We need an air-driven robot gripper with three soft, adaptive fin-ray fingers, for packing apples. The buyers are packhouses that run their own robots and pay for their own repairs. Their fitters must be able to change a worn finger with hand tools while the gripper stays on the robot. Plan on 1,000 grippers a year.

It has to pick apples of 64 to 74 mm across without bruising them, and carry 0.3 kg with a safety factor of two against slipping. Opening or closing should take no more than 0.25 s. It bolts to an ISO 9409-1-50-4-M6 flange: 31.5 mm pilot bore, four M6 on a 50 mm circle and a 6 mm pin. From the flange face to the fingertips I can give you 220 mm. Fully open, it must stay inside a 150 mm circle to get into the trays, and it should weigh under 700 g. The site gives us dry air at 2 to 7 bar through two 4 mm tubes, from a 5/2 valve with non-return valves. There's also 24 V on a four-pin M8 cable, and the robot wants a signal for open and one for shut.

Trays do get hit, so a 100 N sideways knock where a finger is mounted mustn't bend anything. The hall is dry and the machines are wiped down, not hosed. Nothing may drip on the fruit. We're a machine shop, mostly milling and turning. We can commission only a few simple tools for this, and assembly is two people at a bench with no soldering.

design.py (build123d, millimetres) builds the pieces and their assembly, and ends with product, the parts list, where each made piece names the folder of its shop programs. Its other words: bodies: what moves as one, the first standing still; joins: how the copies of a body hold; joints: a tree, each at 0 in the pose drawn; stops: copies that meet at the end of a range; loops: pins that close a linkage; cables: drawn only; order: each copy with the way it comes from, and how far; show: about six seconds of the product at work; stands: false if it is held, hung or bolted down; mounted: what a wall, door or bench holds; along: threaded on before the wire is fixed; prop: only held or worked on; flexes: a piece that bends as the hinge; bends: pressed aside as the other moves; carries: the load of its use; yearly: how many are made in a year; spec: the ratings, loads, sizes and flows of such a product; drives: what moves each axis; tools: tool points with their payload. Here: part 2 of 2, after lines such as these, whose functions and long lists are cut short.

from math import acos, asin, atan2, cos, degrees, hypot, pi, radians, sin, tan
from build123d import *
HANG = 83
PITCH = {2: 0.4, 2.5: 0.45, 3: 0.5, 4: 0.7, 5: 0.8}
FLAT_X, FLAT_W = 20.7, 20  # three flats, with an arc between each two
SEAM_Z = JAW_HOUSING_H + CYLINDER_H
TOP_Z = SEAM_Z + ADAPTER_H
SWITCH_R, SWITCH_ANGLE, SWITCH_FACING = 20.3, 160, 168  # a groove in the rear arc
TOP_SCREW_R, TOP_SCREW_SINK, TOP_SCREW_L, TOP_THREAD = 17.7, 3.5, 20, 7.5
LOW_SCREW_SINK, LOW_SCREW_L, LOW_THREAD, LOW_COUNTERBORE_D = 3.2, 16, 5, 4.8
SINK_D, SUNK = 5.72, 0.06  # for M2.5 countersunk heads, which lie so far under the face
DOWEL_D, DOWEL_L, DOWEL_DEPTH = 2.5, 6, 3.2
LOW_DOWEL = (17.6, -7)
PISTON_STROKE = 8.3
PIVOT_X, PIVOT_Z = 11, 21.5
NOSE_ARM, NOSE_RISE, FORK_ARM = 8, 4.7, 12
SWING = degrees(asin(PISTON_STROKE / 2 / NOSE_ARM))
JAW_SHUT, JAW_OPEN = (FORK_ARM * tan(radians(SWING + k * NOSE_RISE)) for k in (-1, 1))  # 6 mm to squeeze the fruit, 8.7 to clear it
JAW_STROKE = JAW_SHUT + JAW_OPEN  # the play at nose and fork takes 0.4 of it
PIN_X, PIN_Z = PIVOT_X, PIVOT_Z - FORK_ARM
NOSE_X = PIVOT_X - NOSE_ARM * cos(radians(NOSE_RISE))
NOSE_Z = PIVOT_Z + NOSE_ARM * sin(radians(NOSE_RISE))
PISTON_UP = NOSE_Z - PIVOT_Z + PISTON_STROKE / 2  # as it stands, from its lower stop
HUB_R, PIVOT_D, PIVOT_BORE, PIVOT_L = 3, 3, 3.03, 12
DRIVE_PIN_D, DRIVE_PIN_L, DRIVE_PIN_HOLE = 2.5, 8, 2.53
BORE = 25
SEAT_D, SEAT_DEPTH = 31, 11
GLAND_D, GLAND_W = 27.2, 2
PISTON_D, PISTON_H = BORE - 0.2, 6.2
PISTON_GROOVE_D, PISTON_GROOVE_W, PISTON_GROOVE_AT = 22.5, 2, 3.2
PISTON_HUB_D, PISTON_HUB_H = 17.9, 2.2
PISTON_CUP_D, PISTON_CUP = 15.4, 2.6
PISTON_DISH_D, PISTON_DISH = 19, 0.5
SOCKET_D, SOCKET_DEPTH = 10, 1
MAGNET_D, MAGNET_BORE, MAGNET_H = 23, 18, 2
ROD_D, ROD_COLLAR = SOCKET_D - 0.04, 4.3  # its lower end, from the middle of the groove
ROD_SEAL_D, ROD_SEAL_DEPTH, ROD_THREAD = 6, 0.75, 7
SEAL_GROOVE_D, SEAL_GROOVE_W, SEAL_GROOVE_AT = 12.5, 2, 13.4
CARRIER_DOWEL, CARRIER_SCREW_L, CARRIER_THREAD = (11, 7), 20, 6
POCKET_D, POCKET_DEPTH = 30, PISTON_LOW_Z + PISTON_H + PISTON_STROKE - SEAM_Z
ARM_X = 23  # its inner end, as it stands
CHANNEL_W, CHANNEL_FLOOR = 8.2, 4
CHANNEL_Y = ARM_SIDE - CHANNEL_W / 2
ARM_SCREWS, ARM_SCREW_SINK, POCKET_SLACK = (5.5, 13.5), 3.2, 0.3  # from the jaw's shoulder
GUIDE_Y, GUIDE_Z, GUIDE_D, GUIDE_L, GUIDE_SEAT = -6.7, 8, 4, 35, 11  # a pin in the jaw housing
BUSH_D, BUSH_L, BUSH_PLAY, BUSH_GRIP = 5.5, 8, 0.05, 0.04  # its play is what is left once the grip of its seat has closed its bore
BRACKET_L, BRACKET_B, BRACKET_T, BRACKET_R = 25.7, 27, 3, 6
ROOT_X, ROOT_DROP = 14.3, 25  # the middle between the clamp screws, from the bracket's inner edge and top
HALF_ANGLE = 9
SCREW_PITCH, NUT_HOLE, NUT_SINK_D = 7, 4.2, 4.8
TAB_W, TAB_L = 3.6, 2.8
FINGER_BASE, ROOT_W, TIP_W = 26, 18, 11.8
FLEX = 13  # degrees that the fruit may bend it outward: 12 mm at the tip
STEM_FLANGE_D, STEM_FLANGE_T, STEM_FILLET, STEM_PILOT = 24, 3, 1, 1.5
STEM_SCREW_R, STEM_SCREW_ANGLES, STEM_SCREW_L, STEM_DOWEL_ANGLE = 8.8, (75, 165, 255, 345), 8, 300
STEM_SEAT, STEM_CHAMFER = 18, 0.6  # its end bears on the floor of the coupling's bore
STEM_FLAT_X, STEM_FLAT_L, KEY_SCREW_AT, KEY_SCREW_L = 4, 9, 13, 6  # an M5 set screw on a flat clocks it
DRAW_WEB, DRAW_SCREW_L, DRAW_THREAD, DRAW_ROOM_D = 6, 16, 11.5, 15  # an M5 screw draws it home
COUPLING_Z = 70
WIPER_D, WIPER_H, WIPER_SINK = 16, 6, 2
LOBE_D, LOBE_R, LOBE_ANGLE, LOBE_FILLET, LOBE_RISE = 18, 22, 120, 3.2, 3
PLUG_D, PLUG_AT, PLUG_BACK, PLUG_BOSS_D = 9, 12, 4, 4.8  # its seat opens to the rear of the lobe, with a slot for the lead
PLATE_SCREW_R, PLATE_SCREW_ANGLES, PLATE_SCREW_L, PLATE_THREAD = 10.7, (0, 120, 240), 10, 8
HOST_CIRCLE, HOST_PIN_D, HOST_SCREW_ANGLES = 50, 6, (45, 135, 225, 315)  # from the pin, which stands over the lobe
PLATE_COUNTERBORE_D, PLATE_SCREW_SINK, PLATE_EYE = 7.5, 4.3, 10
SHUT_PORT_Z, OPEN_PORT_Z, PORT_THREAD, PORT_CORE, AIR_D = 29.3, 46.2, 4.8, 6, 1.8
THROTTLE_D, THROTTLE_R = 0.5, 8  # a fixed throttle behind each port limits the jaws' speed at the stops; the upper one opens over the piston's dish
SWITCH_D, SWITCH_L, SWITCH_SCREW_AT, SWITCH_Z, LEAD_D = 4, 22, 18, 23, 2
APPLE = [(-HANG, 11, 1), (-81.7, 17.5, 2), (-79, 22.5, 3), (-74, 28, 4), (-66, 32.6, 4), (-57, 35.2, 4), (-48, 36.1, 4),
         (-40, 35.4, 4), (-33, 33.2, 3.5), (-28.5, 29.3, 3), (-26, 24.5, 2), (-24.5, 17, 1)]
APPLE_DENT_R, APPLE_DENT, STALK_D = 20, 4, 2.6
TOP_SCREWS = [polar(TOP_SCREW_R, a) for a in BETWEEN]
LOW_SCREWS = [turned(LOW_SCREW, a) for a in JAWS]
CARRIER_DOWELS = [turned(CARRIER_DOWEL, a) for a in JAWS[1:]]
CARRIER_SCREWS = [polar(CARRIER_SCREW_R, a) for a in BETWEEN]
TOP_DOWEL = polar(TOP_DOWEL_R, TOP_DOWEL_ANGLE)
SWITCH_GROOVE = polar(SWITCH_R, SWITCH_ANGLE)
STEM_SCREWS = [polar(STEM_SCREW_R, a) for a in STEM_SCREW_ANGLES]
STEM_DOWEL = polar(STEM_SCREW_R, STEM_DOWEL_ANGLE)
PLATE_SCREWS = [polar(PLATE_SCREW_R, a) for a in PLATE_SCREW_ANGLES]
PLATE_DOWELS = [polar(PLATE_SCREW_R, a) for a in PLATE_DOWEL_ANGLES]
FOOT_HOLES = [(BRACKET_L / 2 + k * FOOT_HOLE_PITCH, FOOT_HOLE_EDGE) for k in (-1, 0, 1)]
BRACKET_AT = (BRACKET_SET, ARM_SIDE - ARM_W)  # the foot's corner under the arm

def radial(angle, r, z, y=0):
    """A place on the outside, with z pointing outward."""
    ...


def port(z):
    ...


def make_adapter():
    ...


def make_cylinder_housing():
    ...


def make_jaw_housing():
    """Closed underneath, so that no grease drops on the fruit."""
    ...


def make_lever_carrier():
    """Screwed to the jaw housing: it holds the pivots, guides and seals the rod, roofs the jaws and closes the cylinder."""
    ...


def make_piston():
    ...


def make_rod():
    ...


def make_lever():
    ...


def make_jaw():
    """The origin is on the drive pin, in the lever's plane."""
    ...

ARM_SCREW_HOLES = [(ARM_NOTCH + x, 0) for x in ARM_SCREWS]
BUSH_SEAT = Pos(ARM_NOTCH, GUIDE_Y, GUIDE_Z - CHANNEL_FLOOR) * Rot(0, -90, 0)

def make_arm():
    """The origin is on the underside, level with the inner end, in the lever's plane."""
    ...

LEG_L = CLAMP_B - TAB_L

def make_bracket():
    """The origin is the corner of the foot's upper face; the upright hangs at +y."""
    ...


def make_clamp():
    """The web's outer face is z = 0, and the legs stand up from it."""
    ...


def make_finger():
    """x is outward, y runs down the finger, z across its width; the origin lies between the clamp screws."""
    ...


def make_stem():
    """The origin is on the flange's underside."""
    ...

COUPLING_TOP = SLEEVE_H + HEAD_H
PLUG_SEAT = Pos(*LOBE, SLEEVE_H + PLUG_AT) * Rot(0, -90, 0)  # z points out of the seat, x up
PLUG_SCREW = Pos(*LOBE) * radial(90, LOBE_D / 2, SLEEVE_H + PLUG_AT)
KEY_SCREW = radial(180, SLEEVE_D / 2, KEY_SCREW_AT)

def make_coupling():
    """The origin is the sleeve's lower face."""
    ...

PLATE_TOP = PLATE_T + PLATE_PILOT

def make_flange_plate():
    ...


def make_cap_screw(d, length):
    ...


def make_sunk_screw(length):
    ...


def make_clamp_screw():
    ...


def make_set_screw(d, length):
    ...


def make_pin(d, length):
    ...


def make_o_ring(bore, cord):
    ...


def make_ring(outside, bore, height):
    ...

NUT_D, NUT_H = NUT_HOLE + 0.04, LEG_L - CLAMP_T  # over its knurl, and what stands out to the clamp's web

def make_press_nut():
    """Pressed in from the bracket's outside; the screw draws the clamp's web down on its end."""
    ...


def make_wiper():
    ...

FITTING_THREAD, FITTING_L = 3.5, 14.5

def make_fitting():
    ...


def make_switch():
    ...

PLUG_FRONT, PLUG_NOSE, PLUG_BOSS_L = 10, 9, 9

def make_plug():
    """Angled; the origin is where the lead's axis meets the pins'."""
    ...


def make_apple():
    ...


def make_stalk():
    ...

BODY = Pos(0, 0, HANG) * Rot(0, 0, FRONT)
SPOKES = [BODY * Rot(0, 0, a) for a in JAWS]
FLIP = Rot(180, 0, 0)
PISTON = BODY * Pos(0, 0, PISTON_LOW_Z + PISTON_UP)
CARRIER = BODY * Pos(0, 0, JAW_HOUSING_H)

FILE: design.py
STEM = BODY * Pos(0, 0, TOP_Z)
COUPLING = BODY * Pos(0, 0, COUPLING_Z)
PLATE = COUPLING * Pos(0, 0, COUPLING_TOP)
ARMS = [s * Pos(ARM_X, 0, CHANNEL_FLOOR) for s in SPOKES]
BRACKETS = [a * Pos(*BRACKET_AT) for a in ARMS]
ROOTS = [b * Pos(ROOT_X, BRACKET_B - BRACKET_T, -ROOT_DROP) * Rot(-90, 0, 0) * Rot(0, 0, -HALF_ANGLE) for b in BRACKETS]
SWITCH = BODY * Pos(*SWITCH_GROOVE, SWITCH_Z) * Rot(0, 0, SWITCH_FACING) * Pos(0.1, 0)
PLUG = COUPLING * PLUG_SEAT
PORTS = [BODY * port(z) for z in (SHUT_PORT_Z, OPEN_PORT_Z)]

if __name__ == "__main__":
    lever, jaw, arm, bracket, clamp, finger = make_lever(), make_jaw(), make_arm(), make_bracket(), make_clamp(), make_finger()
    m3x6, m3x8, top_screw, low_screw = make_cap_screw(3, 6), make_cap_screw(3, 8), make_cap_screw(3, TOP_SCREW_L), make_cap_screw(2.5, LOW_SCREW_L)
    carrier_screw, stem_screw, plate_screw = make_sunk_screw(CARRIER_SCREW_L), make_sunk_screw(STEM_SCREW_L), make_cap_screw(4, PLATE_SCREW_L)
    dowel, pivot_pin, drive_pin = make_pin(DOWEL_D, DOWEL_L), make_pin(PIVOT_D, PIVOT_L), make_pin(DRIVE_PIN_D, DRIVE_PIN_L)
    guide_pin, bush = make_pin(GUIDE_D, GUIDE_L), make_ring(BUSH_D + BUSH_GRIP, GUIDE_D + BUSH_PLAY + BUSH_GRIP, BUSH_L)
    nut, clamp_screw, fitting = make_press_nut(), make_clamp_screw(), make_fitting()
    across, half_in = Rot(90, 0, 0), Pos(0, 0, -DOWEL_L / 2)
    assembly = Compound(children=[
        CARRIER * make_cylinder_housing(),  # Cylinder housing-1
        BODY * Pos(0, 0, SEAM_Z) * make_adapter(),  # Adapter-1
        BODY * make_jaw_housing(),  # Jaw housing-1
        CARRIER * make_lever_carrier(),  # Lever carrier-1
        *[BODY * Pos(*p, TOP_Z - TOP_SCREW_SINK) * top_screw for p in TOP_SCREWS],  # Adapter screw
        *[BODY * Pos(*p, LOW_SCREW_SINK) * FLIP * low_screw for p in LOW_SCREWS],  # Housing screw
        *[BODY * Pos(*p, SUNK) * FLIP * carrier_screw for p in CARRIER_SCREWS],  # Carrier screw
        *[CARRIER * Pos(*p) * half_in * dowel for p in (*CARRIER_DOWELS, LOW_DOWEL)],  # Dowel
        BODY * Pos(*TOP_DOWEL, SEAM_Z) * half_in * dowel,  # Dowel-4
        STEM * Pos(*STEM_DOWEL) * half_in * dowel,  # Dowel-5
        *[PLATE * Pos(*p) * half_in * dowel for p in PLATE_DOWELS],  # Dowel
        *[s * radial(0, FLAT_X - GUIDE_SEAT, GUIDE_Z, GUIDE_Y) * guide_pin for s in SPOKES],  # Guide pin
        CARRIER * Pos(0, 0, SEAT_DEPTH + GLAND_W / 2) * make_o_ring(24.5, 1.5),  # Support seal-1
        CARRIER * Pos(0, 0, SEAL_GROOVE_AT + SEAL_GROOVE_W / 2) * make_o_ring(10, 1.5),  # Rod seal-1
        BODY * Pos(0, 0, SEAM_Z + POCKET_DEPTH - 1) * make_o_ring(27.5, 1.5),  # Adapter seal-1
        PISTON * make_piston(),  # Piston-1
        PISTON * Pos(0, 0, PISTON_HUB_H - MAGNET_H) * make_ring(MAGNET_D, MAGNET_BORE, MAGNET_H),  # Magnet-1
        PISTON * Pos(0, 0, PISTON_GROOVE_AT + PISTON_GROOVE_W / 2) * make_o_ring(22, 1.5),  # Piston seal-1
        PISTON * Pos(0, 0, PISTON_H - PISTON_DISH) * m3x8,  # Piston screw-1
        PISTON * Pos(0, 0, PISTON_CUP + SOCKET_DEPTH - ROD_SEAL_DEPTH / 2) * make_o_ring(4, 1),  # Screw seal-1
        BODY * Pos(0, 0, NOSE_Z) * make_rod(),  # Rod-1
        *[s * Pos(PIVOT_X, 0, PIVOT_Z) * across * lever for s in SPOKES],  # Lever
        *[s * Pos(PIVOT_X, PIVOT_L / 2, PIVOT_Z) * across * pivot_pin for s in SPOKES],  # Pivot pin
        *[s * Pos(PIN_X, 0, PIN_Z) * jaw for s in SPOKES],  # Jaw
        *[s * Pos(PIN_X, CHANNEL_Y + DRIVE_PIN_L / 2, PIN_Z) * across * drive_pin for s in SPOKES],  # Drive pin
        *[a * arm for a in ARMS],  # Arm
        *[a * BUSH_SEAT * FLIP * bush for a in ARMS],  # Guide bush
        *[a * Pos(*p, ARM_SCREW_SINK) * FLIP * m3x6 for a in ARMS for p in ARM_SCREW_HOLES],  # Arm screw
        *[b * bracket for b in BRACKETS],  # Angle bracket
        *[b * Pos(*p, -BRACKET_T) * FLIP * m3x8 for b in BRACKETS for p in FOOT_HOLES],  # Bracket screw
        *[r * Pos(s * SCREW_PITCH / 2, 0) * nut for r in ROOTS for s in (-1, 1)],  # Press nut
        *[r * Pos(0, 0, -ROOT_W / 2) * finger for r in ROOTS],  # Finger
        *[r * Pos(0, 0, -LEG_L) * clamp for r in ROOTS],  # Clamp
        *[r * Pos(s * SCREW_PITCH / 2, 0, -LEG_L) * FLIP * Rot(0, 0, 30) * clamp_screw for r in ROOTS for s in (-1, 1)],  # Clamp screw
        STEM * make_stem(),  # Stem-1
        *[STEM * Pos(*p, STEM_FLANGE_T - SUNK) * stem_screw for p in STEM_SCREWS],  # Stem screw
        COUPLING * make_coupling(),  # Coupling-1
        COUPLING * Pos(0, 0, WIPER_SINK) * make_wiper(),  # Wiper-1
        COUPLING * Pos(0, 0, STEM_SEAT + DRAW_WEB) * make_cap_screw(5, DRAW_SCREW_L),  # Draw screw-1
        COUPLING * radial(180, STEM_FLAT_X + KEY_SCREW_L, KEY_SCREW_AT) * make_set_screw(5, KEY_SCREW_L),  # Key screw-1
        PLATE * make_flange_plate(),  # Flange plate-1
        *[PLATE * Pos(*p, PLATE_TOP - PLATE_SCREW_SINK) * plate_screw for p in PLATE_SCREWS],  # Plate screw
        *[p * fitting for p in PORTS],  # Air fitting
        PLUG * make_plug(),  # Plug-1
        COUPLING * PLUG_SCREW * Pos(0, 0, 4 - (LOBE_D - PLUG_D) / 2) * make_set_screw(3, 4),  # Plug screw-1
        SWITCH * make_switch(),  # Switch-1
        SWITCH * radial(0, 0.94, SWITCH_SCREW_AT) * make_set_screw(2, 3),  # Switch screw-1
        BODY * Pos(0, 0, APPLE[-1][0]) * make_apple(),  # Apple-1
        Pos(0, 0, HANG + APPLE[-1][0] - APPLE_DENT) * make_stalk(),  # Apple stalk-1
    ])


def at(place, *point):
    return [round(v, 4) for v in (place * Pos(*point)).position]


def way(place, *direction):
    return [round(a - b, 4) for a, b in zip(at(place, *direction), at(place, 0, 0, 0))]


def copies(name, *numbers):
    return [f"{name}-{n}" for n in numbers]


def share(name, k, each):
    """The copies that belong to jaw k."""
    return copies(name, *range(each * (k - 1) + 1, each * k + 1))


def made(name, material, finish, **more):
    return {name: {"folder": name.lower().replace(" ", "_"), "material": material, "finish": finish, **more}}


def thread(male, d, start, end):
    return {"male": male, "d": d, "pitch": PITCH[d], "from": start, "to": end}


def put(names, direction=None, travel=30):
    return {"put": [names] if isinstance(names, str) else names, **({"from": direction, "travel": travel} if direction else {})}


def flexed(angle):
    return {f"finger {k}": -angle for k, _, _ in THREE}


def hard_pin(d, length):
    return {"bought": f"hardened stainless dowel pin ISO 8734 C1, {d} x {length}", "finish": "stainless steel", "material": "stainless steel 420",
            "grams": round(pi / 4 * d * d * length * 0.0077, 1)}


def switch_lead():
    rise = [0, 0, 1]
    return {"d": LEAD_D, "finish": "dark grey plastic", "through": [
        ["frame", at(SWITCH, -0.1, 0, SWITCH_L), rise], ["frame", at(SWITCH, -0.1, 0, COUPLING_Z - SWITCH_Z), rise], ["frame", at(PLUG, -PLUG_BOSS_L, 0, 0), rise]]}


BAR, MOST_BAR = 6, 7
CLOSING, MOST_CLOSING = (round(bar / 10 * pi / 4 * (BORE**2 - ROD_D**2)) for bar in (BAR, MOST_BAR))  # before seal friction
OPEN, SHUT = round(-PISTON_UP, 3), round(PISTON_STROKE - PISTON_UP, 3)
ABOVE, BELOW = [0, 0, 1], [0, 0, -1]
ALUMINIUM, SATIN, STAINLESS = "aluminium 6061-T6", "aluminium", "stainless steel 304"
BLUE = "#0aa5e6 plastic"
NBR = {"finish": "black rubber", "material": "rubber NBR"}
THREE = list(zip((1, 2, 3), SPOKES, ROOTS))
DOWELLED = ("Lever carrier", "Lever carrier", "Cylinder housing", "Cylinder housing", "Adapter", "Coupling", "Coupling")
SQUEEZE, GIVE = round(SHUT * 0.6, 2), 4

product = {
    "name": "Three-finger fin-ray gripper",
    "yearly": 1000,
    "pieces": {
        **made("Cylinder housing", ALUMINIUM, SATIN),
        **made("Adapter", ALUMINIUM, SATIN),
        **made("Jaw housing", ALUMINIUM, SATIN),
        **made("Lever carrier", ALUMINIUM, SATIN),
        **made("Piston", ALUMINIUM, SATIN),
        **made("Rod", "stainless steel 420", "stainless steel"),
        **made("Lever", "sintered steel", "blackened steel"),
        **made("Jaw", "stainless steel 420", "stainless steel"),
        **made("Arm", ALUMINIUM, SATIN),
        **made("Angle bracket", STAINLESS, "stainless steel"),
        **made("Clamp", STAINLESS, "stainless steel"),
        **made("Finger", "TPU", BLUE),
        **made("Stem", "stainless steel 303", "stainless steel"),
        **made("Coupling", ALUMINIUM, SATIN),
        **made("Flange plate", ALUMINIUM, SATIN),
        "Adapter screw": {"bought": f"ISO4762 M3x{TOP_SCREW_L}", "finish": "stainless steel"},
        "Housing screw": {"bought": f"ISO4762 M2.5x{LOW_SCREW_L}", "finish": "stainless steel"},
        "Carrier screw": {"bought": f"ISO10642 M2.5x{CARRIER_SCREW_L}", "finish": "stainless steel"},
        "Stem screw": {"bought": f"ISO10642 M2.5x{STEM_SCREW_L}", "finish": "stainless steel"},
        "Draw screw": {"bought": f"ISO4762 M5x{DRAW_SCREW_L}", "finish": "stainless steel"},
        "Key screw": {"bought": f"ISO4026 M5x{KEY_SCREW_L}", "finish": "stainless steel"},
        "Plate screw": {"bought": f"ISO4762 M4x{PLATE_SCREW_L}", "finish": "stainless steel"},
        "Piston screw": {"bought": "ISO4762 M3x8", "finish": "stainless steel"},
        "Arm screw": {"bought": "ISO4762 M3x6", "finish": "stainless steel"},
        "Bracket screw": {"bought": "ISO4762 M3x8", "finish": "zinc steel"},
        "Clamp screw": {"bought": "ISO4017 M3x22", "finish": "stainless steel"},
        "Plug screw": {"bought": "ISO4026 M3x4", "finish": "stainless steel"},
        "Switch screw": {"bought": "ISO4026 M2x3", "finish": "stainless steel"},
        "Dowel": {"bought": f"ISO2338 {DOWEL_D}x{DOWEL_L}", "finish": "stainless steel"},
        "Pivot pin": hard_pin(PIVOT_D, PIVOT_L),
        "Drive pin": hard_pin(DRIVE_PIN_D, DRIVE_PIN_L),
        "Guide pin": hard_pin(GUIDE_D, GUIDE_L),
        "Guide bush": {"bought": f"polymer sleeve bearing {GUIDE_D} x {BUSH_D} x {BUSH_L}, bore {GUIDE_D + BUSH_PLAY} once pressed in",
                       "finish": "white plastic", "material": "acetal (POM)", "grams": 0.13},
        "Press nut": {"bought": "knurled press-in standoff M3 x 21 with flush head, hardened stainless", "finish": "chrome", "material": "stainless steel 420", "grams": 1.2,
                      "threads": [thread(False, 3, [0, 0, -NUT_H], [0, 0, BRACKET_T])]},
        "Support seal": {"bought": "ORING 24.5x1.5", **NBR},
        "Rod seal": {"bought": "ORING 10x1.5", **NBR},
        "Adapter seal": {"bought": "ORING 27.5x1.5", **NBR},
        "Piston seal": {"bought": "ORING 22x1.5", **NBR},
        "Screw seal": {"bought": "ORING 4x1", **NBR},
        "Wiper": {"bought": "polyurethane rod wiper 10 x 16 x 6", "finish": BLUE, "material": "TPU", "grams": 0.9},
        "Magnet": {"bought": "ring magnet NdFeB 23 x 18 x 2", "finish": "nickel", "grams": 2.4},
        "Air fitting": {"bought": "push-in fitting M5 for 4 mm tube, with sealing ring and 2.5 mm hexagon socket", "finish": "nickel", "material": "brass C360", "grams": 3.5,
                        "threads": [thread(True, 5, [0, 0, 0], [0, 0, -FITTING_THREAD])]},
        "Switch": {"bought": "magnetic cylinder switch with two teachable points for 4 mm round slot, 10-30 V PNP 100 mA",
                   "finish": "black plastic", "material": "PA6-GF30", "grams": 2,
                   "threads": [thread(False, 2, [1.6, 0, SWITCH_SCREW_AT], [-SWITCH_D / 2, 0, SWITCH_SCREW_AT])]},
        "Plug": {"bought": "angled M8 plug, 4 pins, 30 V 4 A, moulded on the switch's lead", "finish": "black plastic", "material": "PA6-GF30", "grams": 5},
        "Apple": {"bought": "apple, 68 mm", "finish": "#c9b52c paint", "grams": 140, "prop": True},
        "Apple stalk": {"bought": "apple, 68 mm", "finish": "#6b3f1d paint", "grams": 0.1, "prop": True},
    },
    "bodies": {
        "frame": ["Cylinder housing-1"],
        "piston": ["Piston-1", "Magnet-1", "Piston seal-1", "Piston screw-1", "Screw seal-1", "Rod-1"],
        **{f"lever {k}": [f"Lever-{k}"] for k, _, _ in THREE},
        **{f"jaw {k}": [f"Jaw-{k}", f"Drive pin-{k}", f"Arm-{k}", f"Guide bush-{k}", f"Angle bracket-{k}", f"Clamp-{k}", *share("Arm screw", k, 2),
                        *share("Bracket screw", k, 3), *share("Press nut", k, 2), *share("Clamp screw", k, 2)] for k, _, _ in THREE},
        **{f"finger {k}": [f"Finger-{k}"] for k, _, _ in THREE},
    },
    # All screws go in with medium threadlocker; the drive pins with retaining compound, and the channel's walls keep them in.
    "joins": [
        ["Magnet-1", "Piston-1", "glue"], ["Wiper-1", "Coupling-1", "press"],
        *[[f"Dowel-{n}", f"{piece}-1", "press"] for n, piece in enumerate(DOWELLED, 1)],
        *[[f"Finger-{k}", f"Clamp-{k}", "clamp"] for k, _, _ in THREE],
        *[[f"Drive pin-{k}", f"Jaw-{k}", "glue"] for k, _, _ in THREE],
        *[[f"Pivot pin-{k}", "Lever carrier-1", "press"] for k, _, _ in THREE],
        *[[f"Guide pin-{k}", "Jaw housing-1", "press"] for k, _, _ in THREE],
        *[[f"Guide bush-{k}", f"Arm-{k}", "press"] for k, _, _ in THREE],
        *[[nut, f"Angle bracket-{k}", "press"] for k, _, _ in THREE for nut in share("Press nut", k, 2)],
    ],
    "joints": [
        {"name": "grip", "type": "slide", "on": "frame", "moves": "piston", "at": at(PISTON, 0, 0, 0), "axis": ABOVE, "range": [OPEN, SHUT]},
        *[{"name": f"lever {k}", "type": "hinge", "on": "frame", "moves": f"lever {k}", "at": at(s, PIVOT_X, 0, PIVOT_Z), "axis": way(s, 0, 1, 0),
           "range": [round(-SWING - NOSE_RISE, 2), round(SWING - NOSE_RISE, 2)]} for k, s, _ in THREE],
        *[{"name": f"jaw {k}", "type": "slide", "on": "frame", "moves": f"jaw {k}", "at": at(s, PIN_X, 0, PIN_Z), "axis": way(s, 1, 0, 0),
           "range": [round(-JAW_SHUT, 2), round(JAW_OPEN, 2)]} for k, s, _ in THREE],
        *[{"name": f"finger {k}", "type": "hinge", "on": f"jaw {k}", "moves": f"finger {k}", "at": at(r, 0, 0, -ROOT_W / 2), "axis": way(r, 0, 0, 1),
           "range": [-FLEX, 0], "flexes": f"Finger-{k}"} for k, _, r in THREE],
    ],
    "stops": [{"joint": "grip", "at": OPEN, "between": ["Piston-1", "Lever carrier-1"]}, {"joint": "grip", "at": SHUT, "between": ["Piston-1", "Adapter-1"]}],
    "loops": [
        *[{"between": ["piston", f"lever {k}"], "type": "slot", "at": at(s, NOSE_X, 0, NOSE_Z), "axis": way(s, 0, 1, 0), "along": way(s, 1, 0, 0)} for k, s, _ in THREE],
        *[{"between": [f"lever {k}", f"jaw {k}"], "type": "slot", "at": at(s, PIN_X, 0, PIN_Z), "axis": way(s, 0, 1, 0), "along": ABOVE} for k, s, _ in THREE],
    ],
    "bends": [[f"Finger-{k}", "Apple-1"] for k, _, _ in THREE],
    "drives": [{"joint": "grip", "by": ["Cylinder housing-1", "Piston-1"], "rated": CLOSING, "peak": MOST_CLOSING, "speed": 45, "brake": False}],
    "tools": [{"on": "Jaw housing-1", "at": at(BODY, 0, 0, APPLE[6][0]), "payload_kg": 0.3}],
    # Air, 2 to 7 bar, 4 cm3 a stroke, in two 4 mm tubes from the host's 5/2 valve, which also has the stop circuit and the check valves:
    #   Air fitting-1 -> below the piston: closes. Air fitting-2 -> above the piston: opens. The lever room breathes over the jaws.
    #   Each passes a fixed throttle, which acts both ways; the host's exhaust throttles only slow the stroke further.
    # 24 V DC, 0.2 A, from the host at Plug-1 (1 plus, 3 minus): one four-core lead to Switch-1; pin 4 reports open, pin 2 closed.
    #   Switch, lead and plug come as one ready-made part, held by two set screws, and are changed with the gripper on the robot.
    "cables": [switch_lead()],
    "order": [
        put("Jaw housing-1"),
        *[step for k, s, _ in THREE for step in (
            put(f"Guide pin-{k}", way(s, 1, 0, 0), 15),
            {"group": f"arm {k}", "steps": [put(f"Arm-{k}"), put(f"Guide bush-{k}", way(s, -1, 0, 0), 15)]},
            {"group": f"slide {k}", "steps": [put(f"Jaw-{k}"), put(f"Drive pin-{k}", way(s, 0, -1, 0), 12), put(f"@arm {k}", BELOW, 15),
                                              put(share("Arm screw", k, 2), BELOW, 15)]},
            put(f"@slide {k}", way(s, 1, 0, 0), 40))],
        {"group": "piston", "steps": [put("Piston-1"), put("Magnet-1", BELOW, 10), put("Piston seal-1", ABOVE, 10)]},
        {"group": "drive", "steps": [
            put("Lever carrier-1"), put(copies("Dowel", 1, 2), BELOW, 10), put("Rod seal-1", ABOVE, 10), put("Support seal-1", ABOVE, 10), put("Rod-1", BELOW, 30),
            *[step for k, s, _ in THREE for step in (put(f"Lever-{k}", way(s, 1, 0, 0), 20), put(f"Pivot pin-{k}", way(s, 0, -1, 0), 20))],
            put("Screw seal-1", ABOVE, 10), put("@piston", ABOVE, 15), put("Piston screw-1", ABOVE, 15)]},
        put("@drive", ABOVE, 20), put(copies("Carrier screw", 1, 2, 3), BELOW, 25),
        {"group": "cylinder", "steps": [put("Cylinder housing-1"), put("Dowel-3", BELOW, 10), put("Dowel-4", ABOVE, 15), put("Adapter seal-1", ABOVE, 10)]},
        put("@cylinder", ABOVE, 35), put(copies("Housing screw", 1, 2, 3), BELOW, 25),
        {"group": "adapter", "steps": [put("Adapter-1"), put("Dowel-5", ABOVE, 10)]},
        put("@adapter", ABOVE, 15), put(copies("Adapter screw", 1, 2, 3), ABOVE, 30), put(copies("Air fitting", 1, 2), way(PORTS[0], 0, 0, 1), 12),
        put("Stem-1", ABOVE, 10), put(copies("Stem screw", 1, 2, 3, 4), ABOVE, 45),
        {"group": "head", "steps": [put("Coupling-1"), put("Wiper-1", BELOW, 10), put(copies("Dowel", 6, 7), ABOVE, 10)]},
        put("@head", ABOVE, 30), put("Key screw-1", way(COUPLING * KEY_SCREW, 0, 0, 1), 12), put("Draw screw-1", ABOVE, 45),
        put("Flange plate-1", ABOVE, 10), put(copies("Plate screw", 1, 2, 3), ABOVE, 20),
        put("Switch-1", ABOVE, 30), put("Switch screw-1", way(SWITCH, 1, 0, 0), 10),
        put("Plug-1", way(PLUG, 0, 0, 1), 20), put("Plug screw-1", way(COUPLING * PLUG_SCREW, 0, 0, 1), 10),
        *[step for k, s, r in THREE for step in (
            {"group": f"bracket {k}", "steps": [put(f"Angle bracket-{k}"), put(share("Press nut", k, 2), way(s, 0, 1, 0), 25)]},
            put(f"@bracket {k}", BELOW, 15), put(share("Bracket screw", k, 3), BELOW, 10),
            {"group": f"finger {k}", "steps": [put(f"Finger-{k}"), put(f"Clamp-{k}", way(s, 0, -1, 0), 25)]},
            {"put": [f"@finger {k}"], "path": [way(s, 0, -TAB_L - NUT_H - 1, 0), way(s, 40, 0, 0)]}, put(share("Clamp screw", k, 2), way(s, 0, -1, 0), 25))],
        put(["Apple-1", "Apple stalk-1"], BELOW, 70),
    ],
    "show": [{"move": {"grip": OPEN}, "seconds": 1.2}, {"move": {"grip": 0}, "seconds": 1.1}, {"move": {"grip": SQUEEZE, **flexed(GIVE)}, "seconds": 0.8},
             {"move": {"grip": 0, **flexed(0)}, "seconds": 0.7}, {"move": {"grip": OPEN}, "seconds": 1.1}, {"move": {"grip": 0}, "seconds": 1.1}],
    "carries": [{"on": copies("Finger", 1, 2, 3), "newtons": 15}],
    "stands": False,
    "mounted": ["Flange plate-1"],
    "spec": {
        "grams": 500,
        "mates": [["Flange plate-1", f"PCD {HOST_CIRCLE}"]],
        # At 6 bar a jaw pushes with 55 N where the fingers meet the fruit, 38 N shut and 31 N open; friction leaves about half for the finger.
        # The tips open to 77 mm and the hollow shuts to 60 mm, for fruit of 64 to 74 mm. The fingers are the springs that set the grip:
        # each presses 8 N on a ball of 68 mm, and about 25 N on a fruit of 72 mm, where the piston stalls before its stop.
        "work": [{"drive": "grip", "by": "fluid", "out": "jaw 1", "travel": round(JAW_STROKE, 1), "newtons": 40, "rated": CLOSING}],
        "loads": [{"in": "Cylinder housing-1", "bar": MOST_BAR}, *[{"on": f"Clamp-{k}", "newtons": 79, "way": way(s, 1, 0, 0)} for k, s, _ in THREE],
                  *[{"on": f"Finger-{k}", "newtons": 26, "way": way(s, 1, 0, 0), "at": at(s, APPLE[6][1], 0, APPLE[6][0])} for k, s, _ in THREE],
                  {"on": "Angle bracket-1", "newtons": 100, "way": way(SPOKES[0], 0, -1, 0), "at": at(ROOTS[0], 0, 0, BRACKET_T)}],  # a knock
        "flows": [{"of": "air", "bar": BAR, "in": at(PORTS[1], 0, 0, FITTING_L - 2), "out": at(PISTON, 0, BORE / 4, PISTON_H + 0.3), "bore": THROTTLE_D},
                  {"of": "air", "bar": BAR, "in": at(PORTS[0], 0, 0, FITTING_L - 2), "out": at(PISTON, 0, 0.4 * BORE, -PISTON_UP / 2), "bore": THROTTLE_D}],
    },
}
